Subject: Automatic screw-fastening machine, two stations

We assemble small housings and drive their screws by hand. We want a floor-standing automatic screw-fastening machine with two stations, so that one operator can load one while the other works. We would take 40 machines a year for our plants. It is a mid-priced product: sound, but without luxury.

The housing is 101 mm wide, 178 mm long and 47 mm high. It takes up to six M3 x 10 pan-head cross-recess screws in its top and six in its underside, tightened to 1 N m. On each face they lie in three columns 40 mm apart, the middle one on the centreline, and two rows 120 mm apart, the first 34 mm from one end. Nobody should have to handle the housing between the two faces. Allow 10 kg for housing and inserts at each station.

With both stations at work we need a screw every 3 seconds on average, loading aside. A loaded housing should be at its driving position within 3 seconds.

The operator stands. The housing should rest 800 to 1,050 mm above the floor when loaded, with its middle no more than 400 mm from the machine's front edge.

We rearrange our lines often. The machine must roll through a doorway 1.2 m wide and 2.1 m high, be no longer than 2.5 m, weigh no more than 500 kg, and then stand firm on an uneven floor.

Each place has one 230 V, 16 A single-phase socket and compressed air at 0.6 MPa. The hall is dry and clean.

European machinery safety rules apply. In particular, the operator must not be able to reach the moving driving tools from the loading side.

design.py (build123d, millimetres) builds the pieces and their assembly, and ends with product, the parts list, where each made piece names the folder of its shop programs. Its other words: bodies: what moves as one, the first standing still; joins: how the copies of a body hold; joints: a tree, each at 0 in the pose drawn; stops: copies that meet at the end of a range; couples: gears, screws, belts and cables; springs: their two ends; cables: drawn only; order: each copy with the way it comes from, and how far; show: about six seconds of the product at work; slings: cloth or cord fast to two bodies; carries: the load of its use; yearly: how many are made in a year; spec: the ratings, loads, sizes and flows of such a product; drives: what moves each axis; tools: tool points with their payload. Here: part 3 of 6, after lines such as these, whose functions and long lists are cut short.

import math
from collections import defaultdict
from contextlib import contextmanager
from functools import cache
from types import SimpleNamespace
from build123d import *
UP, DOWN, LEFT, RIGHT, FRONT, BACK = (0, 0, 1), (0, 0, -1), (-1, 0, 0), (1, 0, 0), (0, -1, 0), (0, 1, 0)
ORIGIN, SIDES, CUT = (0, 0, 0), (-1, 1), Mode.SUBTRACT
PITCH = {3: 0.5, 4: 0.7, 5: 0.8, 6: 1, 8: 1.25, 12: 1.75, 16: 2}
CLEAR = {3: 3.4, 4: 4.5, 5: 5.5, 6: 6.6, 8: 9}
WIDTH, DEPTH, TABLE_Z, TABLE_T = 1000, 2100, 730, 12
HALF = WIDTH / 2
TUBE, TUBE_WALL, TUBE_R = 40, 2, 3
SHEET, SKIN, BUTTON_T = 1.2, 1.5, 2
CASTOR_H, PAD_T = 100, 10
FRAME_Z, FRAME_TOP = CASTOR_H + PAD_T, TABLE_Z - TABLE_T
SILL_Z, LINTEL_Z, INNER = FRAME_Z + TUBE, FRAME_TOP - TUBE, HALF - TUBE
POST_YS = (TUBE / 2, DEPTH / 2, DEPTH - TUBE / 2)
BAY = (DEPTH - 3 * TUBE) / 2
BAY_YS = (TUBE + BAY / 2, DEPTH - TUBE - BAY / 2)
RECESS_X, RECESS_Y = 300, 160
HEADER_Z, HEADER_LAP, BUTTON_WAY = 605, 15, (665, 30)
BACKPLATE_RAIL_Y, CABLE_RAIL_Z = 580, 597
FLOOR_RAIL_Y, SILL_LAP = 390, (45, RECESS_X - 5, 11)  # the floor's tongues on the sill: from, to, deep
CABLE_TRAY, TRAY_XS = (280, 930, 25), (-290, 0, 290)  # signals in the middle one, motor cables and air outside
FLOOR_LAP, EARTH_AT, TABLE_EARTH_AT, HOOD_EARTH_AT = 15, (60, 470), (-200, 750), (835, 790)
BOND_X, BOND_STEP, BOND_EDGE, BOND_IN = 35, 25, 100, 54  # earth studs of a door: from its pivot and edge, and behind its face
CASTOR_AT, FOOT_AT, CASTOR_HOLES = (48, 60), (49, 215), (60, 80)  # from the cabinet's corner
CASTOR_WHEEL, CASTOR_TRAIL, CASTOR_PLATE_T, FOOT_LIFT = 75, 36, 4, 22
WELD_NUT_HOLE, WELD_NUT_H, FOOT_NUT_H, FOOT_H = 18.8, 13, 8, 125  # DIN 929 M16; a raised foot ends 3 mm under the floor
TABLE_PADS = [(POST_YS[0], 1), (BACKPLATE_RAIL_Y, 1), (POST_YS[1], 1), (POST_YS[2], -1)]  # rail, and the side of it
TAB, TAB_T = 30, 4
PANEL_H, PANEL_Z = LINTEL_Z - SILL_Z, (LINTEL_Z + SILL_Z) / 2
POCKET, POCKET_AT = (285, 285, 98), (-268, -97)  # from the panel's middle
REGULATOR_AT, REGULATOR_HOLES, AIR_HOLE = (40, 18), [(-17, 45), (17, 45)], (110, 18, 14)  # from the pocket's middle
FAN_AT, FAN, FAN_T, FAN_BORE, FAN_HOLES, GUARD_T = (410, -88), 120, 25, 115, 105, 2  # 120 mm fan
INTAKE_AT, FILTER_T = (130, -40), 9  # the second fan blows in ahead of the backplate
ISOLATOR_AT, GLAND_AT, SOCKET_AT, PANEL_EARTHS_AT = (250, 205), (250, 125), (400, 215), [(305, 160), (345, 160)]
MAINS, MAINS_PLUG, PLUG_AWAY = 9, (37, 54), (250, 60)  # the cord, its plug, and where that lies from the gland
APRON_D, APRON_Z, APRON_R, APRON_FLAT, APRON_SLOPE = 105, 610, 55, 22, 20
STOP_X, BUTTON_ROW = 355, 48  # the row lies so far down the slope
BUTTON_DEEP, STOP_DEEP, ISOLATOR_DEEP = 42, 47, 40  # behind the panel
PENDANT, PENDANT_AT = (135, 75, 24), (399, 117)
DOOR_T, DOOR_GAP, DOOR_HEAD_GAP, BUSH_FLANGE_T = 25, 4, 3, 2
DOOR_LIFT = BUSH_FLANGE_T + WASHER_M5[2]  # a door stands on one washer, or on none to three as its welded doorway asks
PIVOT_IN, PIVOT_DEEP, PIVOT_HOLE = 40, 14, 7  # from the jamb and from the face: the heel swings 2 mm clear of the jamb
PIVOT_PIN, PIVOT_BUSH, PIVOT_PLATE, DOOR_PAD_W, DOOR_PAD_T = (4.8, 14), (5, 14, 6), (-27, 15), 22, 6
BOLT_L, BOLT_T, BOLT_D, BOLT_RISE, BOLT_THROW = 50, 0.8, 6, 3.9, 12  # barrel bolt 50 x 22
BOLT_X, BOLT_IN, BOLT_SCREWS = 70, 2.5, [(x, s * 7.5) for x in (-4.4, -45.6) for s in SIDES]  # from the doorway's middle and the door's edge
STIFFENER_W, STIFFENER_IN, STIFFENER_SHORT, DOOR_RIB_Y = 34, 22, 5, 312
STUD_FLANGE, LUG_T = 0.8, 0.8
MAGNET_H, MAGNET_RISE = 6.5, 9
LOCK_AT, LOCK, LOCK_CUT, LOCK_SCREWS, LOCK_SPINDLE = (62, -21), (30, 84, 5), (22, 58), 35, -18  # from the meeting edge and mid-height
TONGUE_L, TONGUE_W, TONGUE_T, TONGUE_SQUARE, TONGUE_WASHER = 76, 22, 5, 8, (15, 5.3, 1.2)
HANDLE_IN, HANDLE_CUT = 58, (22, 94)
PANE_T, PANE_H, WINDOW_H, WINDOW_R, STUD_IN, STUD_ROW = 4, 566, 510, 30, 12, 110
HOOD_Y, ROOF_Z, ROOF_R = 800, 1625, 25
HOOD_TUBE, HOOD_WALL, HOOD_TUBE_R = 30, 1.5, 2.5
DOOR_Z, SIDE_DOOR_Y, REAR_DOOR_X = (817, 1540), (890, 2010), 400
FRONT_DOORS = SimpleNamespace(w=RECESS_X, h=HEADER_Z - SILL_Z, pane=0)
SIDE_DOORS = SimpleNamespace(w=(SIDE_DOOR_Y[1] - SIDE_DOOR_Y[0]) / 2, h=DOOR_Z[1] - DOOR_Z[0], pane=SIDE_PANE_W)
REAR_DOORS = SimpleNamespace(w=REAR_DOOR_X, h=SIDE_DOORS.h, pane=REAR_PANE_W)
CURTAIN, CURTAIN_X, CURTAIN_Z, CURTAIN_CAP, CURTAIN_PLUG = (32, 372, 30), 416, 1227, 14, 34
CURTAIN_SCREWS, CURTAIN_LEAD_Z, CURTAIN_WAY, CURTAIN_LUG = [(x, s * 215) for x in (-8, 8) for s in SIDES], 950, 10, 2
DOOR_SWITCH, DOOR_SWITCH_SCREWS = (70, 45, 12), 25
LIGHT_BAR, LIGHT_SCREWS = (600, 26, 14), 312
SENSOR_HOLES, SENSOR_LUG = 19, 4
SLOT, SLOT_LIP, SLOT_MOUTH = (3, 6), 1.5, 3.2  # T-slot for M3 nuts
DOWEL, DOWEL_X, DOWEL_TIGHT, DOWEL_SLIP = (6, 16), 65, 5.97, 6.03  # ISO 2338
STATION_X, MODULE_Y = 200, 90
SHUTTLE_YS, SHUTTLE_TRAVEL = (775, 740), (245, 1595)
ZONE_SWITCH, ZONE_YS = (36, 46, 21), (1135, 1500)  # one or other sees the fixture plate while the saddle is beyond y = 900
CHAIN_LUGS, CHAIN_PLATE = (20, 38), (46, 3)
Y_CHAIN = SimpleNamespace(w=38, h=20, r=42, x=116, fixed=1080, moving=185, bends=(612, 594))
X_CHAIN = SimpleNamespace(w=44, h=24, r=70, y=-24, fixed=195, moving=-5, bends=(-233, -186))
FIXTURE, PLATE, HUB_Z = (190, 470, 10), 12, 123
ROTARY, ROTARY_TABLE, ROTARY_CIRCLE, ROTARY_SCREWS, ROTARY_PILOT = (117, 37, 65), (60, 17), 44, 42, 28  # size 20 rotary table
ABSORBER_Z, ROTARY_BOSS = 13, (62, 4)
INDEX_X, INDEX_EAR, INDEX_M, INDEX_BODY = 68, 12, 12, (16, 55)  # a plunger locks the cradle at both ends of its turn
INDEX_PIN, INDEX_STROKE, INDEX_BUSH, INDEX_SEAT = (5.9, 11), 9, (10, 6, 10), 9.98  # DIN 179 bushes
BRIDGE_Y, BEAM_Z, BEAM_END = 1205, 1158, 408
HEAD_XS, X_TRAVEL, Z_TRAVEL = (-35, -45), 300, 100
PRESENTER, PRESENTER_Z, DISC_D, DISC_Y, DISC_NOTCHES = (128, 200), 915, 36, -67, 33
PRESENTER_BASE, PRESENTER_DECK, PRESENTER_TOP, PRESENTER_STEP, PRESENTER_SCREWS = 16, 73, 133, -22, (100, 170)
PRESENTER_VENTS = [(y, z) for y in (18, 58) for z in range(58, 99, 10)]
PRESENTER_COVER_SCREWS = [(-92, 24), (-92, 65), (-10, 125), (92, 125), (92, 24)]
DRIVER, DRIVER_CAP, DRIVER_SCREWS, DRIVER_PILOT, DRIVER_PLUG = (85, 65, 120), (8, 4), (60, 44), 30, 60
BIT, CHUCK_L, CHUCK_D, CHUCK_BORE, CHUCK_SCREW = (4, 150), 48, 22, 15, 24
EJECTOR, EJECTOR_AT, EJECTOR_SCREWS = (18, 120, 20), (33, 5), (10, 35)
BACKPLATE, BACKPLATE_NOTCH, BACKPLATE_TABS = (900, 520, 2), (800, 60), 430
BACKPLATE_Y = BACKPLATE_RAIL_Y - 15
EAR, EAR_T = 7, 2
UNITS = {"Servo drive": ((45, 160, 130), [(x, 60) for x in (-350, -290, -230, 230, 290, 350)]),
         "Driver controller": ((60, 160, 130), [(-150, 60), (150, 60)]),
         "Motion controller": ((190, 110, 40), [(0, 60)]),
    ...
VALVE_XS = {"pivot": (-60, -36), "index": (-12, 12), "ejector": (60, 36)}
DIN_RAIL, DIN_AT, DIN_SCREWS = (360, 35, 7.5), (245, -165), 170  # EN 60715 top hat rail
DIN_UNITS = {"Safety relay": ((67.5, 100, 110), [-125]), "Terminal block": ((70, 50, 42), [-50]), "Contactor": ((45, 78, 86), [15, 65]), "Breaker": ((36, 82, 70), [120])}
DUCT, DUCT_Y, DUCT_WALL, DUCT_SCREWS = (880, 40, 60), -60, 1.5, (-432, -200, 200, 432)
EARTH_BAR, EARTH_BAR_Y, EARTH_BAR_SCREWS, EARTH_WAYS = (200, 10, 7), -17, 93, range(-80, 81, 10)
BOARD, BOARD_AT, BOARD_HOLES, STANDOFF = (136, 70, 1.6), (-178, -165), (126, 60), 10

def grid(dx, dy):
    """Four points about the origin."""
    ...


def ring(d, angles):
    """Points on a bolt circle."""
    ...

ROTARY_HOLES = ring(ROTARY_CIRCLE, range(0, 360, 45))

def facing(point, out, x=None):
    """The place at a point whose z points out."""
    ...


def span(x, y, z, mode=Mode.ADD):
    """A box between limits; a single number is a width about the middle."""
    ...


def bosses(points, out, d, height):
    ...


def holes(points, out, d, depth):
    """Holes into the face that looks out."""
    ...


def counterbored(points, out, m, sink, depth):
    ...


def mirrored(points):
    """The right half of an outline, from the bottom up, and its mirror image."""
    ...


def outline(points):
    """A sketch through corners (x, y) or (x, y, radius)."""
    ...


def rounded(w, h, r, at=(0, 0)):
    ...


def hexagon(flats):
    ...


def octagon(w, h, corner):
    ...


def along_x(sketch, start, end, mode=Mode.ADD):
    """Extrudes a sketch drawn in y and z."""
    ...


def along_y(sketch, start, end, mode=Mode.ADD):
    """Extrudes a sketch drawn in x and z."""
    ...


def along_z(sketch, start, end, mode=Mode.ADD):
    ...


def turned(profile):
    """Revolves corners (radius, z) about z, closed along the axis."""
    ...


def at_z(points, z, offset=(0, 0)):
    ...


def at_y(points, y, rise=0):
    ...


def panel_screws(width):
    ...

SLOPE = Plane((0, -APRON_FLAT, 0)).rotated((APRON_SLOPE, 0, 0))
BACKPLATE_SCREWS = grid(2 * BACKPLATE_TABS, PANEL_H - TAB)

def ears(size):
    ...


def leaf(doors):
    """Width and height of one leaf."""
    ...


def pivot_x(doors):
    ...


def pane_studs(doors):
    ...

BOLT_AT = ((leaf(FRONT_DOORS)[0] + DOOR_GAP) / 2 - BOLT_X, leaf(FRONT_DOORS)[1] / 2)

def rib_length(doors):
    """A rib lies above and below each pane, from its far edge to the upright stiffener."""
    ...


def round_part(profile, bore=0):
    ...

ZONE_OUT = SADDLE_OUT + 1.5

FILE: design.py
def make_zone_switch():
    """Its foot on z = 0; it stands off to pass the saddle, and looks along +y at the fixture plate."""
    w, h, t = ZONE_SWITCH
    with BuildPart() as switch:
        span(w, 20, (0, ZONE_OUT))
        along_y(rounded(w, t, 2, (0, ZONE_OUT + t / 2)), 5, h)
        holes([(s * SENSOR_HOLES / 2, 0, ZONE_OUT) for s in SIDES], UP, 3.2, ZONE_OUT)
    return switch.part


def make_slot_nut():
    with BuildPart() as bar:
        span(28, SLOT[1] - 0.3, (0.4 - SLOT[0], 0))
        holes([(s * SENSOR_HOLES / 2, 0, 0) for s in SIDES], UP, 3, SLOT[0])
    return bar.part


def cable_chain(chain, lower, upper):
    """Two runs along +x from a half turn about x = 0, lying on z = 0."""
    h, r, w = chain.h, chain.r, chain.w / 2
    pitch = 2 * r * math.sin(math.pi / 12)
    low, high = round(lower / pitch), round(upper / pitch)
    pins = [(lower * k / low, h / 2) for k in range(low, 0, -1)] + [(x, h / 2 + r + z) for x, z in ring(2 * r, range(270, 89, -30))]
    pins += [(upper * k / high, h / 2 + 2 * r) for k in range(1, high + 1)]
    links = [(Location(((a[0] + b[0]) / 2, (a[1] + b[1]) / 2), math.degrees(math.atan2(b[1] - a[1], b[0] - a[0]))), round(math.dist(a, b), 2)) for a, b in zip(pins, pins[1:])]
    lengths = sorted({length for _, length in links})
    with BuildPart() as part:
        for first, inset, height in ((0, 0, h), (1, 1, h - 0.8)):  # outer and inner side plates in turn
            with BuildSketch(Plane.XZ.offset(w - inset - 1), Plane.XZ.offset(inset + 1 - w)):
                for length in lengths:
                    with Locations(*(place for place, size in links[first::2] if size == length)):
                        SlotOverall(length + 0.7 * h, height)
                if not inset:
                    with Locations(*pins):
                        Circle(2.5, mode=CUT)
            extrude(amount=1, both=True)
        with BuildSketch(Plane.XZ):  # cross bars
            for length in lengths:
                with Locations(*(place * Pos(0, s * (h / 2 - 1.5)) for place, size in links if size == length for s in SIDES)):
                    Rectangle(0.6 * length, 1.6)
        extrude(amount=w - 1.5, both=True)
        for end, z in ((lower, 0), (upper, 2 * r)):  # end brackets
            span((end - 5, end + CHAIN_PLATE[0]), chain.w - 1, (z, z + CHAIN_PLATE[1]))
            holes([(end + x, 0, z) for x in CHAIN_LUGS], DOWN, CLEAR[4], CHAIN_PLATE[1])
    return part.part


def y_chain(k):
    return cable_chain(Y_CHAIN, Y_CHAIN.fixed - Y_CHAIN.bends[k], SHUTTLE_YS[k] + Y_CHAIN.moving - Y_CHAIN.bends[k])


def x_chain(k):
    return cable_chain(X_CHAIN, X_CHAIN.fixed - X_CHAIN.bends[k], HEAD_XS[k] + X_CHAIN.moving - X_CHAIN.bends[k])


def make_left_chain():
    return y_chain(0)


def make_right_chain():
    return y_chain(1)


def make_front_chain():
    return x_chain(0)


def make_rear_chain():
    return x_chain(1)


def make_driver_case():
    w, d, h = DRIVER
    with BuildPart() as case:
        along_z(octagon(w, d, 6), DRIVER_CAP[0], h - DRIVER_CAP[1])
        holes([ORIGIN], DOWN, 12.1, 40.1)
    return case.part


def make_driver_flange():
    with BuildPart() as flange:
        along_z(octagon(*DRIVER[:2], 6), 0, DRIVER_CAP[0])
        bosses([ORIGIN], DOWN, DRIVER_PILOT - 0.04, 6)
        Hole(12.1 / 2)
        holes(at_z(grid(*DRIVER_SCREWS), 0), DOWN, 4, DRIVER_CAP[0] - 1)
    return flange.part


def make_driver_cap():
    h = DRIVER[2]
    with BuildPart() as cap:
        along_z(octagon(*DRIVER[:2], 6), h - DRIVER_CAP[1], h)
        turned([(8, h), (8, h + 7), (11, h + 7), (11, h + 14), (7.5, h + 14), (6, h + DRIVER_PLUG)])  # screw-locked plug and its sleeve
    return cap.part


def make_driver_spindle():
    r = CHUCK_D / 2
    with BuildPart() as spindle:
        turned([(6, -CHUCK_L), (8, 2 - CHUCK_L), (8, -34), (r, -32), (r, -12), (6, -12), (6, 40)])
        holes([(0, 0, -CHUCK_L)], DOWN, BIT[0] + 0.02, CHUCK_L - CHUCK_BORE)
        holes([(r, 0, -CHUCK_SCREW)], RIGHT, 3, r)
    return spindle.part


def make_bit():
    r, length = BIT[0] / 2, BIT[1]
    with BuildPart() as bit:
        turned([(0.5, -length), (r, 3 - length), (r, 0)])
        span((r - 0.5, r), BIT[0], (-14, 0), CUT)  # driving flat
        for a, b in grid(2, 2):  # cross tip
            span((a * 0.4, a * r), (b * 0.4, b * r), (-length, 6 - length), CUT)
    return bit.part


def make_vacuum_fitting():
    with BuildPart() as fitting:
        turned([(2.5, -3.5), (2.5, 0), (4, 0), (4, 7), (5, 7), (5, 18)])
        along_z(hexagon(8.5), 0, 4)
        Hole(1.25)
    return fitting.part


def make_ejector():
    w, h, t = EJECTOR
    with BuildPart() as ejector:
        along_y(rounded(w, t, 3, (0, t / 2)), 0, h)
        span((-w / 2 - 4, w / 2 + 14), (h - 14, h), (0, t))  # vacuum switch
        holes([(0, y, t) for y in EJECTOR_SCREWS], UP, CLEAR[3], t)
    return ejector.part


ROTARY_PORTS = [(-ROTARY[0] / 2 - 15, 23, 26), (-50, 23, -ROTARY[2] / 2 - 15)]


def make_rotary_case():
    """About the pivot; the table looks toward -y."""
    w, d, h = ROTARY
    with BuildPart() as case:
        along_y(rounded(w, h, 2), 0, d)
        bosses([ORIGIN], FRONT, ROTARY_BOSS[0] - 0.03, ROTARY_BOSS[1])  # centres the case in its upright
        holes([(0, -ROTARY_BOSS[1], 0)], FRONT, 40.1, 20.1 + ROTARY_BOSS[1])
        counterbored([(s * ROTARY_SCREWS, d, 0) for s in SIDES], BACK, 6, 7, d)
        for port, out in zip(ROTARY_PORTS, (LEFT, DOWN)):  # speed controllers
            root = Vector(port) - Vector(out) * 15 - Vector(0, 14, 0)
            bosses([root], out, 10, 22)
            bosses([root], out, 5, 32)
            bosses([port], FRONT, 9, 14)
    return case.part


def make_rotary_table():
    d, h = ROTARY_TABLE
    with BuildPart() as table:
        bosses([(0, -h, 0)], BACK, d, h - ROTARY_BOSS[1] - 0.5)
        bosses([(0, -h, 0)], BACK, 40, h + 20)
        bosses([(0, -h, 0)], FRONT, ROTARY_PILOT - 0.04, 8)
        holes([(0, -h - 8, 0)], FRONT, 9, h)
        holes(at_y(ROTARY_HOLES, -h), FRONT, 4, 10)
    return table.part


def make_index_body():
    """Its shoulder on z = 0, the pin toward -z."""
    d, length = INDEX_BODY
    with BuildPart() as body:
        turned([(INDEX_M / 2, -PLATE), (INDEX_M / 2, 0), (d / 2, 0), (d / 2, length), (4, length), (4, length + 10)])  # push-in fitting at its end
        along_z(hexagon(d), 0, 6)
        holes([(0, 0, -PLATE)], DOWN, INDEX_PIN[0] + 0.06, 2 * PLATE + INDEX_STROKE)
    return body.part

def make_index_pin():
    r, tip = INDEX_PIN[0] / 2, -PLATE - INDEX_PIN[1]
    return round_part([(r - 0.8, tip), (r, tip + 2), (r, PLATE)])


def make_shock_absorber():
    with BuildPart() as absorber:
        bosses([ORIGIN], UP, 10, 36)
        along_z(hexagon(13), 0, 4)
    return absorber.part


def make_absorber_cap():
    return round_part([(6.5, 36), (6.5, 58, 3)])


def presenter_side(inset=0):
    end = PRESENTER[1] / 2 - inset
    return outline([(-end, PRESENTER_BASE), (end, PRESENTER_BASE), (end, PRESENTER_TOP, 3), (PRESENTER_STEP, PRESENTER_TOP, 6), (PRESENTER_STEP, PRESENTER_DECK), (-end, PRESENTER_DECK, 2)])


def make_presenter_case():
    w, d = PRESENTER
    with BuildPart() as case:
        along_x(presenter_side(), 2 - w / 2, w / 2 - 2)
        span(w + 4, d + 6, (0, PRESENTER_BASE))
        span(w - 24, (0, 85), (PRESENTER_TOP, PRESENTER_TOP + 1.5))  # hopper lid
        span(16, (70, 80), (PRESENTER_TOP, PRESENTER_TOP + 5))
        span(26, (-d / 2, 4 - d / 2), (PRESENTER_DECK - 28, PRESENTER_DECK), CUT)  # gate plate
        span(8, (-d / 2, 9 - d / 2), (PRESENTER_DECK - 16, PRESENTER_DECK), CUT)
        span(34, (PRESENTER_STEP, PRESENTER_STEP + 15), (PRESENTER_DECK, PRESENTER_DECK + 16), CUT)  # rail outlet
        for s in SIDES:
            span((s * 1.6, s * 5), (DISC_Y + DISC_D / 2 + 0.5, PRESENTER_STEP + 15), (PRESENTER_DECK, PRESENTER_DECK + 3))  # rail
            span((s * 21, s * 30), (-88, -78), (PRESENTER_DECK, PRESENTER_DECK + 9))  # screw sensor pair
        bosses([(x, -d / 2, PRESENTER_BASE + 9) for x in (-28, 0, 28)], FRONT, 7, 2)
        bosses([(s * 8.5, 4 - d / 2, PRESENTER_DECK - 23) for s in SIDES], FRONT, 5.5, 2)  # screws of the gate plate
        span((-16, -7), (PRESENTER_STEP - 12, PRESENTER_STEP), (PRESENTER_DECK, PRESENTER_DECK + 14))  # bracket of the rail's holding plate
        bosses([(-11.5, PRESENTER_STEP - 6, PRESENTER_DECK + 14)], UP, 5.5, 3)
        holes([(0, DISC_Y, PRESENTER_DECK)], UP, 6.1, 10.1)
        for s in SIDES:
            holes([(s * (w / 2 - 2), y, z) for y, z in PRESENTER_COVER_SCREWS], (s, 0, 0), 5.5, 2)
        holes(at_z(grid(*PRESENTER_SCREWS), 0), DOWN, 4, 5)
    return case.part


def make_presenter_cover():
    with BuildPart() as cover:
        along_x(presenter_side(), -1, 1)
        for y, z in PRESENTER_VENTS:
            along_x(rounded(26, 4, 1.9, (y, z)), -1, 1, CUT)
        bosses([(-2.2, y, z) for y, z in PRESENTER_COVER_SCREWS], RIGHT, 5.5, 4.4)
    return cover.part


def make_presenter_disc():
    with BuildPart() as disc:
        turned([(3, -10), (3, 0.1), (DISC_D / 2, 0.1), (DISC_D / 2, 3), (5, 3), (5, 6)])
        holes(at_z(ring(DISC_NOTCHES, range(0, 360, 90)), 3), UP, 3.4, 3)
    return disc.part


def make_presenter_keypad():
    with BuildPart() as keypad:
        along_z(rounded(44, 32, 2), 0, 1)
        span(32, (-1, 12), (0, 1), CUT)
        bosses([(x, -9, 1) for x in (-14, -2, 6, 14)], UP, 5, 1)
    return keypad.part


def make_presenter_display():
    with BuildPart() as display:
        span(32, (-1, 12), (0, 1.2))
    return display.part


# ---------------------------------------------------------------- bought fittings and controls

AXLE_Z, YOKE_W = CASTOR_WHEEL / 2 - CASTOR_H, 37


def make_castor_plate():
    with BuildPart() as fork:
        along_z(rounded(85, 100, 6), -CASTOR_PLATE_T, 0)
        holes(at_z(grid(*CASTOR_HOLES), 0), UP, CLEAR[8], CASTOR_PLATE_T)
        bosses([ORIGIN], DOWN, 52, 10)
    return fork.part


def make_castor_yoke():
    with BuildPart() as yoke:
        bosses([(0, 0, -10)], DOWN, 56, 9)
        for y in (-YOKE_W / 2, YOKE_W / 2 - 3):
            along_y(outline([(22, -14), (-30, -14), (-CASTOR_TRAIL - 20, AXLE_Z - 14, 12), (-CASTOR_TRAIL + 16, AXLE_Z - 14, 12), (22, -34, 10)]), y, y + 3)
        holes([(-CASTOR_TRAIL, -YOKE_W / 2, AXLE_Z)], FRONT, 10, YOKE_W)
    return yoke.part


def make_castor_axle():
    with BuildPart() as axle:
        Cylinder(5, YOKE_W)
        for z in (-YOKE_W / 2 - 6, YOKE_W / 2):
            along_z(hexagon(14), z, z + 6)
    return axle.part


def make_castor_wheel():
    r = CASTOR_WHEEL / 2
    return round_part([(12, -15.4), (12, -11), (r - 9, -11), (r - 9, -14.5), (r, -14.5, 5), (r, 14.5, 5), (r - 9, 14.5), (r - 9, 11), (12, 11), (12, 15.4)], 10.1)


def make_levelling_foot():
    return round_part([(30, 8), (30, 13), (12, 26), (8, 26), (8, FOOT_H)])


def make_foot_pad():
    return round_part([(31, 0, 2), (31, 8)])


def make_fan_frame():
    with BuildPart() as frame:
        along_z(rounded(FAN, FAN, 6), 0, FAN_T)
        Hole(FAN_BORE / 2)
        span(FAN - 2, 5, (0, 3))
        span(5, FAN - 2, (0, 3))
        bosses([ORIGIN], UP, 42, 4)
        bosses([ORIGIN], UP, 8, 18)
        holes(at_z(grid(FAN_HOLES, FAN_HOLES), 0), DOWN, 4.3, FAN_T)
    return frame.part


def make_fan_rotor():
    with BuildPart() as rotor:
        bosses([(0, 0, 4.1)], UP, 42, 19)
        with PolarLocations(37, 7):
            with Locations(Location((0, 0, 14), (32, 0, 0))):
                Box(36, 26, 1.2)
        holes([ORIGIN], DOWN, 8.1, 18.1)
    return rotor.part


def make_fan_guard():
    with BuildPart() as guard:
        with BuildSketch():
            for r in range(57, 10, -9):
                Circle(r)
                Circle(r - 1.8, mode=CUT)
            for angle in (45, -45):
                Rectangle(FAN_HOLES * math.sqrt(2), 3, rotation=angle)
            with Locations(*grid(FAN_HOLES, FAN_HOLES)):
                Circle(4.5)
                Circle(2.25, mode=CUT)
        extrude(amount=GUARD_T)
    return guard.part


def make_fan_filter():
    """A slatted cover over a filter mat."""
    with BuildPart() as cover:
        along_z(rounded(FAN + 4, FAN + 4, 6), 0, FILTER_T)
        holes([ORIGIN], DOWN, FAN_BORE, FILTER_T - GUARD_T)
        for y in range(-48, 49, 8):
            span(2 * math.sqrt((FAN_BORE / 2) ** 2 - (abs(y) + 4) ** 2), (y - 3, y + 3), (0, FILTER_T), CUT)
        holes(at_z(grid(FAN_HOLES, FAN_HOLES), FILTER_T), UP, CLEAR[4], FILTER_T)
        holes(at_z(grid(FAN_HOLES, FAN_HOLES), FILTER_T), UP, 9, FILTER_T - GUARD_T)
    return cover.part


BOWL_AT = (0, -21, 33)


def make_regulator():
    """Its bracket on z = 0, y up, the gauge toward +z."""
    with BuildPart() as unit:
        span(50, (10, 55), (0, 2))
        span(42, 42, (2, 54))
        bosses([(0, 21, 33)], BACK, 22, 40)  # setting knob
        bosses([(0, 47, 33)], UP, 16, 38)  # shut-off valve
        bosses([(-36, 0, 33)], RIGHT, 15, 72)  # G1/4 fittings
        bosses([(0, 0, 54)], UP, 52, 24)  # gauge
        holes([(0, 0, 78)], UP, 43, 3)
        holes([(0, 0, 76)], UP, 46, 1)  # the bezel holds the dial
        bosses([(0, 0, 75)], UP, 3, 2)
        along_z(outline([(-14, -12), (3, 0), (0, 3)]), 76.5, 77.5)  # pointer
        holes([BOWL_AT], FRONT, 30, 10)
        holes(at_z(REGULATOR_HOLES, 2), UP, CLEAR[4], 2)
    return unit.part


def make_regulator_dial():
    with BuildPart() as dial:
        bosses([(0, 0, 75)], UP, 46, 1)
        holes([(0, 0, 76)], UP, 3.2, 1)
        with Locations((0, 0, 76)):
            with PolarLocations(18, 11, -45, 270, endpoint=True):  # a tick for each bar
                Box(4, 0.7, 0.6, mode=CUT)
    return dial.part


def make_regulator_bowl():
    return round_part([(15, -8), (15, 0), (18, 0), (18, 62, 10), (5, 62), (5, 76)])


def make_button_body():
    return round_part([(9, -BUTTON_DEEP), (9, -20), (11, -20), (11, 0), (14.8, 0), (14.8, 8, 1), (12.2, 8), (12.2, 2), (4.1, 2), (4.1, -4), (6.1, -4), (6.1, -6)])


def button_cap():
    return round_part([(6, -6), (6, -4), (4, -4), (4, 4), (12, 4), (12, 10, 1.5)])


def make_green_cap():
    return button_cap()


def make_yellow_cap():
    return button_cap()


def make_red_cap():
    return button_cap()


def make_stop_body():
    return round_part([(10, -STOP_DEEP), (10, -20), (11, -20), (11, 0), (16, 0), (16, 11, 2)])


def make_stop_head():
    return round_part([(12, 11), (12, 14), (20, 14), (20, 22, 2), (15, 26), (12, 26), (12, 25)])


def make_isolator():
    with BuildPart() as switch:
        along_z(rounded(48, 48, 4), 0, 6)
        bosses([ORIGIN], DOWN, 22, ISOLATOR_DEEP)
    return switch.part


def make_isolator_knob():
    with BuildPart() as knob:
        bosses([(0, 0, 6)], UP, 34, 6)
        along_z(rounded(10, 40, 3), 12, 26)
    return knob.part


def make_gland():
    with BuildPart() as gland:
        turned([(10, -10), (10, 0), (11, 0), (11, 24, 4)])
        along_z(hexagon(24), 0, 5)
        Hole(MAINS / 2)  # screwed down on the cord
    return gland.part


def make_mains_plug():
    d, length = MAINS_PLUG
    with BuildPart() as plug:
        turned([(6, 0), (7, 18), (d / 2, length - 18), (d / 2, length)])
        bosses([(s * 9.5, 0, length) for s in SIDES], UP, 4.8, 19)  # CEE 7/7
    return plug.part


ELBOW = (26, 20)


def make_pendant_socket():
    with BuildPart() as socket:
        turned([(8, -12), (8, 0), (9.5, 0), (9.5, 12), (8, 13), (8, ELBOW[1] + 8, 3)])
        bosses([(0, 0, ELBOW[1])], BACK, 12, ELBOW[0])  # angled plug
    return socket.part


def make_pendant():
    w, d, h = PENDANT
    with BuildPart() as case:
        along_z(rounded(w, d, 7), 0, h)
        fillet(case.edges().group_by(Axis.Z)[-1] + case.edges().group_by(Axis.Z)[0], 3)
        span(w - 16, d - 16, (h - 1, h), CUT)
    return case.part


def make_pendant_keypad():
    w, d, h = PENDANT
    with BuildPart() as keypad:
        span(w - 16, d - 16, (h - 1, h))
        span(44, 36, (h - 0.5, h), CUT)  # screen
        with Locations((-42, 0, h), (42, 0, h)):
            with GridLocations(14, 13, 2, 4):
                Box(10, 9, 1)
    return keypad.part


def make_lock_case():
    """Its flange in front of z = 0, z into the cabinet."""
    w, h, t = LOCK
    with BuildPart() as case:
        along_z(rounded(w, h, w / 2 - 0.5), -t, 0)
        chamfer(case.edges().group_by(Axis.Z)[0], 1.2)
        along_z(rounded(LOCK_CUT[0] - 0.4, LOCK_CUT[1] - 0.4, 10), 0, 20)
        along_z(rounded(20, 62, 9), -t, -2, CUT)
        along_z(rounded(17, 34, 6, (0, 12)), -t - 2, -2)  # lift handle
        holes([(0, LOCK_SPINDLE, 20)], UP, 14.1, 30)
        holes([(0, s * LOCK_SCREWS, 0) for s in SIDES], UP, 3, 4.4)
    return case.part


TONGUE_Z = DOOR_T + 1


def make_lock_barrel():
    with BuildPart() as barrel:
        bosses([(0, 0, -LOCK[2])], UP, 14, LOCK[2] + TONGUE_Z)
        span(TONGUE_SQUARE, TONGUE_SQUARE, (TONGUE_Z, TONGUE_Z + TONGUE_T - 0.2))
        span(1.5, 7, (-LOCK[2], 0), CUT)
        holes([(0, 0, TONGUE_Z + TONGUE_T)], UP, 5, 10)
    return barrel.part


def make_bolt_plate():
    """Its front end at x = 0; the knob travels between the two straps."""
    with BuildPart() as plate:
        along_z(rounded(BOLT_L, DOOR_PAD_W, 1.6, (-BOLT_L / 2, 0)), 0, BOLT_T)
        for x in (-10, -23 - BOLT_THROW):
            along_x(outline(mirrored([(BOLT_RISE, 0), (BOLT_RISE, 2 * BOLT_RISE, 3.5)])), x, x + 9)
        holes([(0, 0, BOLT_RISE)], RIGHT, BOLT_D + 0.1, BOLT_L)
        holes(at_z(BOLT_SCREWS, 0), DOWN, 3.8, BOLT_T)
    return plate.part


def make_bolt_pin():
    with BuildPart() as pin:
        bosses([(BOLT_THROW, 0, BOLT_RISE)], LEFT, BOLT_D, BOLT_L - 1)
        chamfer(pin.faces().sort_by(Axis.X)[-1].edges(), 0.7)
        bosses([(-12, 0, BOLT_RISE)], UP, 4, 5)
        bosses([(-12, 0, 8.4)], UP, 6.4, 3.6)
    return pin.part


def make_door_pull():
    w, h = (size - 0.2 for size in HANDLE_CUT)
    with BuildPart() as pull:
        along_z(rounded(w + 6, h + 8, 3), -2, 0)
        along_z(rounded(w, h, 1.5), 0, 14)
        along_z(rounded(w - 3, h - 3, 1), -2, 12.5, CUT)
        for s in SIDES:  # barbs
            along_y(outline([(s * (w / 2 - 0.5), SHEET), (s * (w / 2 + 0.6), SHEET), (s * (w / 2 - 0.5), 7)]), -10, 10)
    return pull.part


def make_curtain_bar():
    """Its back toward z = 0, y up, the lens toward +x."""
    w, h, t = CURTAIN
    with BuildPart() as bar:
        along_y(rounded(w, t, 4, (0, t / 2 + CURTAIN_LUG + 2)), -h / 2, h / 2)
        span((w / 2 - 2, w / 2), h, (11, 27), CUT)
    return bar.part


def make_curtain_lens():
    with BuildPart() as lens:
        span((CURTAIN[0] / 2 - 2, CURTAIN[0] / 2), CURTAIN[1], (11, 27))
    return lens.part


def make_curtain_end():
    w, h, t = CURTAIN
    with BuildPart() as end:
        along_y(rounded(w + 1, t + 1, 4, (0, t / 2 + CURTAIN_LUG + 2)), h / 2, h / 2 + CURTAIN_CAP)
        along_z(rounded(w - 2, 36, 4, (0, h / 2 + 19)), 0, CURTAIN_LUG)
        span(w - 8, (h / 2 + 2, h / 2 + CURTAIN_CAP), (0, 5))
        holes([(0, h / 2 + CURTAIN_CAP, t / 2 + CURTAIN_LUG + 2)], BACK, 8, 8)
        holes([(x, y, CURTAIN_LUG) for x, y in CURTAIN_SCREWS if y > 0], UP, CLEAR[3], CURTAIN_LUG)
        along_z(rounded(4.4, 10, 2.1, (0, CURTAIN_SCREWS[1][1])), 0, CURTAIN_LUG, CUT)
    return end.part


def make_curtain_plug():
    return round_part([(4, -6), (4, 0), (6, 0), (6, 6), (7.5, 6), (7.5, 20), (4, CURTAIN_PLUG)])


def make_lamp_stem():
    with BuildPart() as stem:
        turned([(11, -12), (11, 0), (22, 0), (22, 6), (16, 10), (16, 34), (11, 36), (11, 92), (25, 108, 4), (25, 148)])
        bosses([(-17, 0, 52)], RIGHT, 32, 34)  # folding knuckle
        holes([(-17, 0, 52)], LEFT, 10, 3)
    return stem.part


def make_lamp_lens():
    return round_part([(24, 148), (23, 222, 6)])


def make_door_switch():
    """About its screws, its back on z = 0; a sensing head hangs behind each leaf."""
    w, h, t = DOOR_SWITCH
    with BuildPart() as switch:
        along_z(rounded(w, h, 3, (0, 10 - h / 2)), 0, t)
        span(20, (-h, -HOOD_TUBE / 2), (0, t), CUT)
        holes([(s * DOOR_SWITCH_SCREWS, 0, t) for s in SIDES], UP, CLEAR[3], t)
    return switch.part


def make_light_bar():
    length, w, h = LIGHT_BAR
    with BuildPart() as bar:
        along_x(outline(mirrored([(w / 2, 0), (w / 2, h, 8)])), -length / 2, length / 2)
        span(2 * LIGHT_SCREWS + 12, 14, (0, EAR_T))
        holes([(s * LIGHT_SCREWS, 0, EAR_T) for s in SIDES], UP, CLEAR[3], EAR_T)
    return bar.part


def cased_unit(name):
    """A control unit on z = 0, with an ear at each end, vents in its sides and plug-in terminals on its face."""
    w, h, d = size = UNITS[name][0]
    with BuildPart() as unit:
        span(w, h, (0, d - 8))
        span(min(w, 40), h + 4 * EAR, (0, EAR_T))
        holes(at_z(ears(size), EAR_T), UP, CLEAR[4], EAR_T)
        for s in SIDES:
            span(w - 16, (s * (h / 2 - 6), s * (h / 2 - 30)), (d - 8, d))
            with Locations(*((s * w / 2, y, d / 2 - 3) for y in range(-30, 31, 10))):
                Box(3, 4, d / 2, mode=CUT)
    return unit.part


def make_servo_drive():
    return cased_unit("Servo drive")


def make_driver_controller():
    return cased_unit("Driver controller")


def make_motion_controller():
    return cased_unit("Motion controller")


def make_power_supply():
    return cased_unit("Power supply")


def make_mains_filter():
    return cased_unit("Mains filter")


def make_valve_manifold():
    w, h, d = size = UNITS["Valve manifold"][0]
    with BuildPart() as unit:
        span(w, h, (0, 24))
        span(40, h + 4 * EAR, (0, EAR_T))
        holes(at_z(ears(size), EAR_T), UP, CLEAR[4], EAR_T)
        for x in sum(VALVE_XS.values(), ()):
            span((x - 10, x + 10), h - 6, (24, d))
    return unit.part


def make_dump_valve():
    w, h, d = size = UNITS["Dump valve"][0]
    with BuildPart() as unit:
        span(w, h, (0, 24))
        span(w, h + 4 * EAR, (0, EAR_T))
        holes(at_z(ears(size), EAR_T), UP, CLEAR[4], EAR_T)
        span(w - 12, (0, h / 2), (24, d))  # coil
        bosses([(0, -h / 4, 24)], UP, 14, 22)  # silencer
    return unit.part


def make_wiring_duct():
    length, w, h = DUCT
    with BuildPart() as duct:
        span(length, w, (0, h))
        span(length, w - 2 * DUCT_WALL, (DUCT_WALL, h), CUT)
        with Locations((0, 0, 10)):
            with GridLocations(40, 0, length // 40 - 1, 1):
                Box(8, w, h, align=(Align.CENTER, Align.CENTER, Align.MIN), mode=CUT)
        holes([(x, 0, DUCT_WALL) for x in DUCT_SCREWS], UP, CLEAR[4], DUCT_WALL)
    return duct.part


def make_earth_bar():
    length, w, t = EARTH_BAR
    with BuildPart() as bar:
        span(length, w, (0, t))
        holes([(s * EARTH_BAR_SCREWS, 0, t) for s in SIDES], UP, CLEAR[4], t)
        holes([(x, 0, t) for x in EARTH_WAYS], UP, 4.2, t - 2)
    return bar.part


def make_mounting_rail():
    length, w, h = DIN_RAIL
    with BuildPart() as rail:
        along_x(outline(mirrored([(13.5, 0), (13.5, h - 1), (w / 2, h - 1), (w / 2, h), (12.5, h), (12.5, 1)])), -length / 2, length / 2)
        holes([(s * DIN_SCREWS, 0, 1) for s in SIDES], UP, CLEAR[4], 1)
    return rail.part


def rail_unit(name):
    (w, h, d), (_, rail, top) = DIN_UNITS[name][0], DIN_RAIL
    with BuildPart() as unit:
        along_x(outline(mirrored([(h / 2, 3.5), (h / 2, 0.7 * d), (h / 4, 0.7 * d), (h / 4, d)])), -w / 2, w / 2)
        span(w, rail, (top - 1, top), CUT)  # the sprung foot grips the rail's lips
        span(w, rail - 3, (0, top), CUT)
    return unit.part


def make_terminal_block():
    return rail_unit("Terminal block")


def make_safety_relay():
    return rail_unit("Safety relay")


def make_contactor():
    return rail_unit("Contactor")


def make_breaker():
    return rail_unit("Breaker")


# ---------------------------------------------------------------- where each copy goes, in the order of assembly

PLACES, BODIES, STEPS = defaultdict(list), defaultdict(list, frame=[]), [[]]
JOINS, JOINTS, STOPS, COUPLES, DRIVES, SPRINGS, SLINGS, TOOLS, CARRIES, CABLES = ([] for _ in range(10))
HERE, APPROACH = Location(), 60


def listed(vector):
    return [round(v, 3) + 0 for v in vector]


class Bench:
    """A frame of reference on one body, in which copies are placed."""

    def __init__(self, frame=HERE, body="frame"):
        self.frame, self.body = frame, body

    def at(self, place=HERE, body=None):
        return Bench(self.frame * place, body or self.body)

    def point(self, p):
        return listed((self.frame * Pos(*p)).position)

    def way(self, v):
        return listed((self.frame * Pos(*v)).position - self.frame.position)

    def copy(self, piece, place=HERE):
        PLACES[piece].append(self.frame * place)
        BODIES[self.body].append(name := f"{piece}-{len(PLACES[piece])}")
        return name

    def step(self, copies, way=UP, travel=APPROACH, **words):
        STEPS[-1].append({"put": copies, **({"from": self.way(way), "travel": travel} if way else {}), **words})
        return copies

    def put(self, piece, place=HERE, way=UP, travel=APPROACH, **joins):
        name, = self.step([self.copy(piece, place)], way, travel)
        JOINS.extend([name, other, kind] for kind, others in joins.items() for other in others)
        return name

    def unit(self, pieces, place=HERE, way=UP):
        return self.step([self.copy(piece, place) for piece in pieces], way)

    def screws(self, piece, points, out=UP):
        length = piece.rpartition("x")[2]
        return self.step([self.copy(piece, facing(p, out)) for p in points], out, int(length) + 10 if length.isdigit() else APPROACH)

    def dowels(self, points, out, into, piece="Small dowel"):
        """Pressed in by half their length."""
        JOINS.extend([pin, into, "press"] for pin in self.screws(piece, [Vector(p) - Vector(out) * DOWEL[1] / 2 for p in points], out))

    @contextmanager
    def group(self, name, way=UP, **words):
        """What is built aside, and then comes in as one."""
        STEPS.append([])
        yield
        steps = STEPS.pop()
        STEPS[-1].append({"group": name, "steps": steps})
        self.step(["@" + name], way, **words)

    def joint(self, name, kind, at, axis, limits=None, **words):
        """A joint, and a bench on the body that it moves."""
        JOINTS.append({"name": name, "type": kind, "on": self.body, "moves": name, "at": self.point(at), "axis": self.way(axis),
                       **({"range": list(limits)} if limits else {}), **words})
        return self.at(body=name)


def settle(joint, **words):
    next(j for j in JOINTS if j["name"] == joint).update(words)


def stop(joint, at, *between):
    STOPS.append({"joint": joint, "at": at, "between": list(between)})


def wall(centre, inward):
    """A bench on an upright face: y up, z inward."""
    return Bench(facing(centre, inward, Vector(UP).cross(Vector(inward))))


FLOOR = Bench()
TABLE = FLOOR.at(Pos(0, 0, TABLE_Z))
PANELS = {"Air panel": wall((-HALF, BAY_YS[0], PANEL_Z), RIGHT), "Fan panel": wall((-HALF, BAY_YS[1], PANEL_Z), RIGHT),
          "Socket panel": wall((HALF, BAY_YS[0], PANEL_Z), LEFT), "Mains panel": wall((HALF, BAY_YS[1], PANEL_Z), LEFT),
          "Rear panel": wall((0, DEPTH, PANEL_Z), FRONT)}
FRONT_WALL = wall((0, RECESS_Y, (SILL_Z + HEADER_Z) / 2), BACK)
HOOD_WALLS = {"left": wall((-HALF, sum(SIDE_DOOR_Y) / 2, sum(DOOR_Z) / 2), RIGHT), "right": wall((HALF, sum(SIDE_DOOR_Y) / 2, sum(DOOR_Z) / 2), LEFT),
              "rear": wall((0, DEPTH, sum(DOOR_Z) / 2), FRONT)}
DOOR_SWITCHES = {name: opening.at(Pos(0, (SIDE_DOORS.h + HOOD_TUBE) / 2, SKIN + HOOD_TUBE)) for name, opening in HOOD_WALLS.items()}
CONTROLS = wall((0, BACKPLATE_Y - BACKPLATE[2], PANEL_Z), FRONT)
CONSOLE = TABLE.at(SLOPE.location)
FRAME_EARTH = FLOOR.at(Pos(*EARTH_AT, SILL_Z + SHEET))
CORD_EARTH, PANEL_EARTH = (PANELS["Mains panel"].at(facing((*at, SHEET), UP, x)) for at, x in zip(PANEL_EARTHS_AT, (LEFT, RIGHT)))
LOOSE_PANELS = {name: bench for name, bench in PANELS.items() if name != "Mains panel"}
TABLE_EARTH, CONSOLE_EARTH = TABLE.at(facing((*TABLE_EARTH_AT, -TABLE_T), DOWN, LEFT)), CONSOLE.at(facing((-STOP_X, -BUTTON_ROW, -BUTTON_T), DOWN, BACK))
HOOD_EARTH = FLOOR.at(facing((SKIN - HALF, *HOOD_EARTH_AT), RIGHT, BACK))
AIR_POCKET = PANELS["Air panel"].at(facing((*POCKET_AT, SHEET + POCKET[2]), DOWN, LEFT))
GANTRIES = [FLOOR.at(Pos(0, BRIDGE_Y, 0) * Rot(0, 0, turn)) for turn in (0, 180)]


def panel_width(name):
    return 2 * INNER if name == "Rear panel" else BAY


def magnet_places(doors):
    rise = TAB / 2 if doors is FRONT_DOORS else MAGNET_RISE
    return [(s * (DOOR_GAP / 2 + STIFFENER_IN), rise - doors.h / 2, DOOR_T + MAGNET_H) for s in SIDES]


def bond(face, x, s, edge, level):
    """The ends of an earth strap: a stud near the edge of a door or panel, and one on the floor or roof behind it."""
    e, y = math.copysign(1, edge), level - face.frame.position.Z
    return SimpleNamespace(loose=face.at(facing((x, edge - e * BOND_EDGE, SHEET), UP, (e, 0, 0))), fixed=face.at(facing((x - s * BOND_STEP, y, BOND_IN), (0, -e, 0), (0, 0, s * e))))


HOOD_DOORS = {"left": SIDE_DOORS, "right": SIDE_DOORS, "rear": REAR_DOORS}
ROOF_BONDS = {f"{name} door {k + 1}": bond(HOOD_WALLS[name], s * (doors.w - PIVOT_IN - BOND_X), s, doors.h / 2, ROOF_Z - SKIN) for name, doors in HOOD_DOORS.items() for k, s in enumerate(SIDES)}
FLOOR_BONDS = {f"front door {k + 1}": bond(FRONT_WALL, s * (FRONT_DOORS.w - PIVOT_IN - BOND_X), s, -FRONT_DOORS.h / 2, SILL_Z + SHEET) for k, s in enumerate(SIDES)}
FLOOR_BONDS |= {name: bond(bench, BOND_EDGE, -1, -PANEL_H / 2, SILL_Z + SHEET) for name, bench in LOOSE_PANELS.items()}
BONDS = ROOF_BONDS | FLOOR_BONDS


def weld_studs(sheet, *benches):
    """Earth studs are welded on before coating, and masked."""
    for bench in benches:
        JOINS.append([sheet, bench.put("Earth stud"), "weld"])


def fit_lugs(*benches):
    for bench in benches:
        bench.put("Earth lug", Pos(0, 0, STUD_FLANGE))
        bench.screws("Locking nut M4", [(0, 0, STUD_FLANGE + LUG_T)])


def weld_frame():
    """MIG welded in a jig; the sheets are stitch welded."""
    low, high = FRAME_Z + TUBE / 2, FRAME_TOP - TUBE / 2
    post, side, cross = {}, {}, {}
    for k, y in enumerate(POST_YS):
        for s in SIDES:
            before = [side[s, k - 1, z] for z in (low, high) if k] + [rail for (at, _), rail in cross.items() if at == y]
            post[s, k] = FLOOR.put("Frame post", Pos(s * (HALF - TUBE / 2), y, PANEL_Z), (s, 0, 0), weld=before)
            for z in (low, high):
                if s < 0 and (k or z == high):
                    cross[y, z] = FLOOR.put("Cross rail", facing((0, y, z), RIGHT, BACK), RIGHT, weld=[post[s, k]])
                if k < 2:
                    side[s, k, z] = FLOOR.put("Side rail", facing((s * (HALF - TUBE / 2), BAY_YS[k], z), BACK, RIGHT), BACK, weld=[post[s, k]])
    for z in (low, high):
        cross[BACKPLATE_RAIL_Y, z] = FLOOR.put("Cross rail", facing((0, BACKPLATE_RAIL_Y, z), RIGHT, BACK), UP if z == high else DOWN, weld=[side[s, 0, z] for s in SIDES])
    cross[FLOOR_RAIL_Y, low] = FLOOR.put("Cross rail", facing((0, FLOOR_RAIL_Y, low), RIGHT, BACK), DOWN, weld=[side[s, 0, low] for s in SIDES])
    bearer = FLOOR.put("Cross rail", facing((0, POST_YS[1], CABLE_RAIL_Z), RIGHT, BACK), BACK, weld=[post[s, 1] for s in SIDES])
    for x in TRAY_XS:
        FLOOR.put("Cable tray", Pos(x, POST_YS[1], CABLE_RAIL_Z + TUBE / 2), BACK, DEPTH, weld=[bearer])
    door_y, jambs, covers, returns = RECESS_Y + TUBE / 2, [], {}, []
    sill = FLOOR.put("Door sill", facing((0, door_y, low), RIGHT, BACK), DOWN, weld=[side[s, 0, low] for s in SIDES])
    for s in SIDES:
        x, inward = s * (RECESS_X + TUBE / 2), (-s, 0, 0)
        toe = FLOOR.put("Toe rail", facing((s * (RECESS_X + INNER) / 2, TUBE / 2, low), inward, FRONT), DOWN, weld=[post[s, 0]])
        back = FLOOR.put("Return rail", facing((x, RECESS_Y / 2, low), FRONT, inward), DOWN, weld=[toe, sill])
        jambs.append(FLOOR.put("Door jamb", Pos(x, door_y, (SILL_Z + HEADER_Z) / 2), weld=[sill]))
        returns.append(FLOOR.put("Upper return", facing((x, TUBE + RECESS_Y / 2, high), BACK, RIGHT), weld=[cross[POST_YS[0], high]]))
        covers[s] = FLOOR.put("Pedestal cover", Pos(s * RECESS_X, 0, PANEL_Z) * Rot(0, 90 - 90 * s, 0), FRONT, weld=[toe, back, post[s, 0]])
        for bay, (y, k) in enumerate(((0, 1), (DEPTH, -1))):
            pad = FLOOR.put("Castor pad", facing((s * HALF, y, CASTOR_H + PAD_T / 2), (0, 0, -s * k), inward), DOWN, weld=[side[s, bay, low], cross[POST_YS[2], low] if bay else toe])
            FLOOR.put("Weld nut", facing((s * (HALF - FOOT_AT[0]), y + k * FOOT_AT[1], CASTOR_H), DOWN), DOWN, weld=[pad])
    header = FLOOR.put("Door rail", facing((0, door_y, HEADER_Z + TUBE / 2), RIGHT, BACK), RIGHT, weld=jambs)
    FLOOR.put("Header plate", facing((0, RECESS_Y + TUBE + SHEET, FRAME_TOP), FRONT, RIGHT), weld=[header, *returns])
    for y, k in TABLE_PADS:
        for s in SIDES:
            FLOOR.put("Table pad", facing((s * STATION_X, y + k * TUBE / 2, FRAME_TOP - PAD_T), UP, (k, 0, 0)), weld=[cross[y, high]])
    floor = FLOOR.copy("Floor", Pos(0, DEPTH / 2, SILL_Z))
    FLOOR.step([floor], BACK)
    JOINS.extend([floor, rail, "weld"] for rail in (sill, *(cross[y, low] for y in (FLOOR_RAIL_Y, BACKPLATE_RAIL_Y, *POST_YS[1:]))))
    rails = [{z: side[s, k, z] for z in (low, high)} for s in SIDES for k in (0, 1)] + [{z: cross[POST_YS[2], z] for z in (low, high)}]
    for (name, bench), rail in zip(PANELS.items(), rails):
        tabs = [bench.put("Tab", Pos(x, y, SHEET), DOWN, weld=[rail[high if y > 0 else low]]) for x, y in panel_screws(panel_width(name))]
        if name not in LOOSE_PANELS:  # the panel with the inlet, the isolator and the main earth is part of the frame
            weld_studs(bench.put(name, way=DOWN, weld=tabs), CORD_EARTH, PANEL_EARTH)
    for x, y in BACKPLATE_SCREWS:
        CONTROLS.put("Tab", Pos(x, y, -BACKPLATE[2] - TAB_T), (math.copysign(1, x), 0, 0), weld=[cross[BACKPLATE_RAIL_Y, high if y > 0 else low]])
    for at in magnet_places(FRONT_DOORS):
        FRONT_WALL.put("Tab", Pos(at), DOWN, weld=[sill])
    ledge = TABLE.put("Apron ledge", Pos(0, 0, -BUTTON_T) * Rot(180, 0, 0), FRONT, weld=[cross[POST_YS[0], high]])
    bottom = FLOOR.put("Apron bottom", Pos(0, 0, APRON_Z), FRONT, weld=[post[s, 0] for s in SIDES])
    TABLE.put("Apron skirt", way=FRONT, weld=[bottom, ledge])
    earths = [FRAME_EARTH, *(b.fixed for b in FLOOR_BONDS.values())]
    weld_studs(floor, *earths)
    fit_lugs(*earths, CORD_EARTH, PANEL_EARTH)  # after coating
    return [sill, header], [covers[1], covers[-1]]


def fit_castors():
    for s in SIDES:
        for y, k in ((0, 1), (DEPTH, -1)):
            castor = FLOOR.at(Pos(s * (HALF - CASTOR_AT[0]), y + k * CASTOR_AT[1], CASTOR_H))
            axle = facing((-CASTOR_TRAIL, 0, AXLE_Z), BACK)
            castor.step([castor.copy("Castor plate"), castor.copy("Castor yoke"), castor.copy("Castor wheel", axle), castor.copy("Castor axle", axle)], DOWN)
            for p in at_z(grid(*CASTOR_HOLES), -CASTOR_PLATE_T):
                castor.step([castor.copy("Button screw M8x12", facing(p, DOWN))], None, path=[[0, 0, -13], [0, p[1], 0], [0, 0, -CASTOR_H]])
            n, under = len(PLACES["Castor plate"]), CASTOR_H - WELD_NUT_H - FOOT_LIFT
            foot = FLOOR.at(Pos(s * (HALF - FOOT_AT[0]), y + k * FOOT_AT[1], FOOT_LIFT))
            foot = foot.joint(f"foot {n}", "screw", (0, 0, under), DOWN, (0, 360 * FOOT_LIFT / PITCH[16]), pitch=PITCH[16])  # down to the floor; three more turns lift the castor
            with foot.group(foot.body, DOWN, travel=80):
                foot.unit(["Levelling foot", "Foot pad"])
                foot.put("Foot nut", Pos(0, 0, under - FOOT_NUT_H), travel=80)

def hang_doors(name, opening, doors, rails, jambs, swing):
    """A pair of flush doors on pivot screws, between a lower and an upper rail; jambs: what each meets when wide open."""
    w, h = leaf(doors)
    front = doors is FRONT_DOORS
    magnets = opening.screws("Door magnet", magnet_places(doors), DOWN)
    for k, s in ((1, 1), (0, -1)):
        joint, x = f"{name} door {k + 1}", s * (doors.w - PIVOT_IN)
        for e, rail in zip(SIDES, rails):
            opening.put("Door bush", facing((x, e * doors.h / 2, PIVOT_DEEP), (0, -e, 0)), (0, -e, 0), snap=[rail])
        bench = opening.joint(joint, "hinge", (x, 0, PIVOT_DEEP), (0, -s, 0), (0, swing), **({"after": {"lock": 90, **({"bolt": BOLT_THROW} if k else {})}} if front else {}))
        bench.put("Washer M5", facing((x, BUSH_FLANGE_T - doors.h / 2, PIVOT_DEEP), BACK), BACK)
        bench = bench.at(Pos(s * (w + DOOR_GAP) / 2, (DOOR_LIFT - DOOR_HEAD_GAP) / 2, 0) * Rot(0, 0, 90 + 90 * s))
        with bench.group(joint, DOWN):
            sheet = bench.put(("Lock door", "Front door")[k] if front else "Side door" if doors is SIDE_DOORS else "Rear door")
            channel = bench.put("Short stiffener" if front else "Long stiffener", facing((w / 2 - STIFFENER_IN, 0, DOOR_T), DOWN, RIGHT), weld=[sheet])
            for e in SIDES:
                bench.put("Pivot plate", facing((pivot_x(doors), e * (h / 2 - SHEET), PIVOT_DEEP), (0, -e, 0), RIGHT), weld=[sheet])
            if front and k:
                pad = bench.at(facing((BOLT_AT[0], BOLT_AT[1] - BOLT_IN, SHEET), UP, BACK))
                pad.put("Bolt pad", weld=[sheet])
            earth = BONDS[joint].loose = BONDS[joint].loose.at(body=joint)
            weld_studs(sheet, earth)
            if doors.pane:
                for e in SIDES:
                    at = ((rib_length(doors) - doors.pane) / 2, e * DOOR_RIB_Y, DOOR_T)
                    bench.put("Side door rib" if doors is SIDE_DOORS else "Rear door rib", facing(at, DOWN, BACK), weld=[sheet])
                JOINS.extend([sheet, stud_copy, "weld"] for stud_copy in bench.screws("Weld stud", at_z(pane_studs(doors), SHEET)))
                bench.put("Side pane" if doors is SIDE_DOORS else "Rear pane", Pos(0, 0, SHEET + STUD_FLANGE))
                bench.screws("Locking nut M4", at_z(pane_studs(doors), SHEET + STUD_FLANGE + PANE_T))
                bench.put("Door pull", Pos(w / 2 - HANDLE_IN, 0, 0), DOWN, snap=[sheet])
            elif not k:
                lock = bench.at(Pos(w / 2 - LOCK_AT[0], LOCK_AT[1], 0))
                key = lock.at(Pos(0, LOCK_SPINDLE, 0)).joint("lock", "hinge", ORIGIN, UP, (0, 90))
                settle("lock", holds_by=lock.step([lock.copy("Lock case"), key.copy("Lock barrel")], DOWN))
                lock.screws("Button screw M3x5", [(0, e * LOCK_SCREWS, SHEET) for e in SIDES])
            fit_lugs(earth)
        for e in SIDES:
            bench.screws("Pivot screw", [(pivot_x(doors), e * (h / 2 - SHEET - DOOR_PAD_T), PIVOT_DEEP)], (0, -e, 0))
        stop(joint, 0, channel, magnets[k])
        stop(joint, swing, sheet, jambs[k])
    if front:  # the left leaf is bolted to the sill, and the lock's tongue catches behind it
        plate = pad.at(Pos(0, 0, DOOR_PAD_T))
        bolt = plate.joint("bolt", "slide", (0, 0, BOLT_RISE), LEFT, (0, BOLT_THROW), holds_by="hand")
        plate.step([plate.copy("Bolt plate"), bolt.copy("Bolt pin")], None, path=[plate.way((-2 * BOLT_THROW, 0, 0)), plate.way((0, 0, APPROACH))])
        plate.screws("Button screw M3x6", at_z(BOLT_SCREWS, BOLT_T))
        key.put("Lock tongue", Pos(0, 0, TONGUE_Z))
        key.put("Tongue washer", Pos(0, 0, TONGUE_Z + TONGUE_T))
        key.screws("Button screw M5x8", [(0, 0, TONGUE_Z + TONGUE_T + TONGUE_WASHER[2])])


def fit_through(bench, pieces, nut_piece, at):
    bench.unit(pieces, facing((*at, 0), DOWN, LEFT), DOWN)
    bench.screws(nut_piece, [(*at, SHEET)])


def fit_controls():
    fit_through(PANELS["Mains panel"], ["Isolator", "Isolator knob"], "Panel nut", ISOLATOR_AT)
    fit_through(PANELS["Mains panel"], ["Gland"], "Gland nut", GLAND_AT)
    FLOOR.put("Button grommet", facing((0, RECESS_Y + TUBE, BUTTON_WAY[0]), BACK), BACK)
    with CONTROLS.group("controls", None, path=[[0, -15, 0], [0, 0, TABLE_Z]]):
        backplate = CONTROLS.put("Backplate")
        CONTROLS.put("Edge trim", Pos(0, BACKPLATE[1] / 2 - BACKPLATE_NOTCH[1], 0), BACK, clamp=[backplate])
        for name, (size, places) in UNITS.items():
            CONTROLS.step([CONTROLS.copy(name, Pos(at)) for at in places])
            CONTROLS.screws("Tapping screw 4.2x9.5", [p for at in places for p in at_z(ears(size), EAR_T, at)])
        CONTROLS.put("Wiring duct", Pos(0, DUCT_Y, 0))
        CONTROLS.screws("Tapping screw 4.2x9.5", [(x, DUCT_Y, DUCT_WALL) for x in DUCT_SCREWS])
        CONTROLS.put("Earth bar", Pos(0, EARTH_BAR_Y, 0))
        CONTROLS.screws("Cap screw M4x16", [(s * EARTH_BAR_SCREWS, EARTH_BAR_Y, EARTH_BAR[2]) for s in SIDES])
        CONTROLS.screws("Locking nut M4", [(s * EARTH_BAR_SCREWS, EARTH_BAR_Y, -BACKPLATE[2]) for s in SIDES], DOWN)
        din = CONTROLS.at(Pos(DIN_AT))
        rail = din.put("Mounting rail")
        din.screws("Tapping screw 4.2x9.5", [(s * DIN_SCREWS, 0, 1) for s in SIDES])
        for name, (_, xs) in DIN_UNITS.items():
            for x in xs:
                unit, = din.step([din.copy(name, Pos(x, 0, 0))], RIGHT)
                JOINS.append([unit, rail, "clamp"])
        board = CONTROLS.at(Pos(BOARD_AT))
        board.screws("Standoff", at_z(grid(*BOARD_HOLES), 0))
        board.screws("Locking nut M3", at_z(grid(*BOARD_HOLES), -BACKPLATE[2]), DOWN)
        board.put("Interface board", Pos(0, 0, STANDOFF))
        board.screws("Button screw M3x6", at_z(grid(*BOARD_HOLES), STANDOFF + BOARD[2]))
    CONTROLS.screws("Button screw M4x6", at_z(BACKPLATE_SCREWS, 0))


MOTOR_TORQUE = {"Servo 400 W": 1.27, "Brake servo 200 W": 0.64}  # N m rated; three times that at the peak
AXIS_SPEED, SCREW_EFFICIENCY = {"Y": 600, "X": 800, "Z": 200}, 0.9
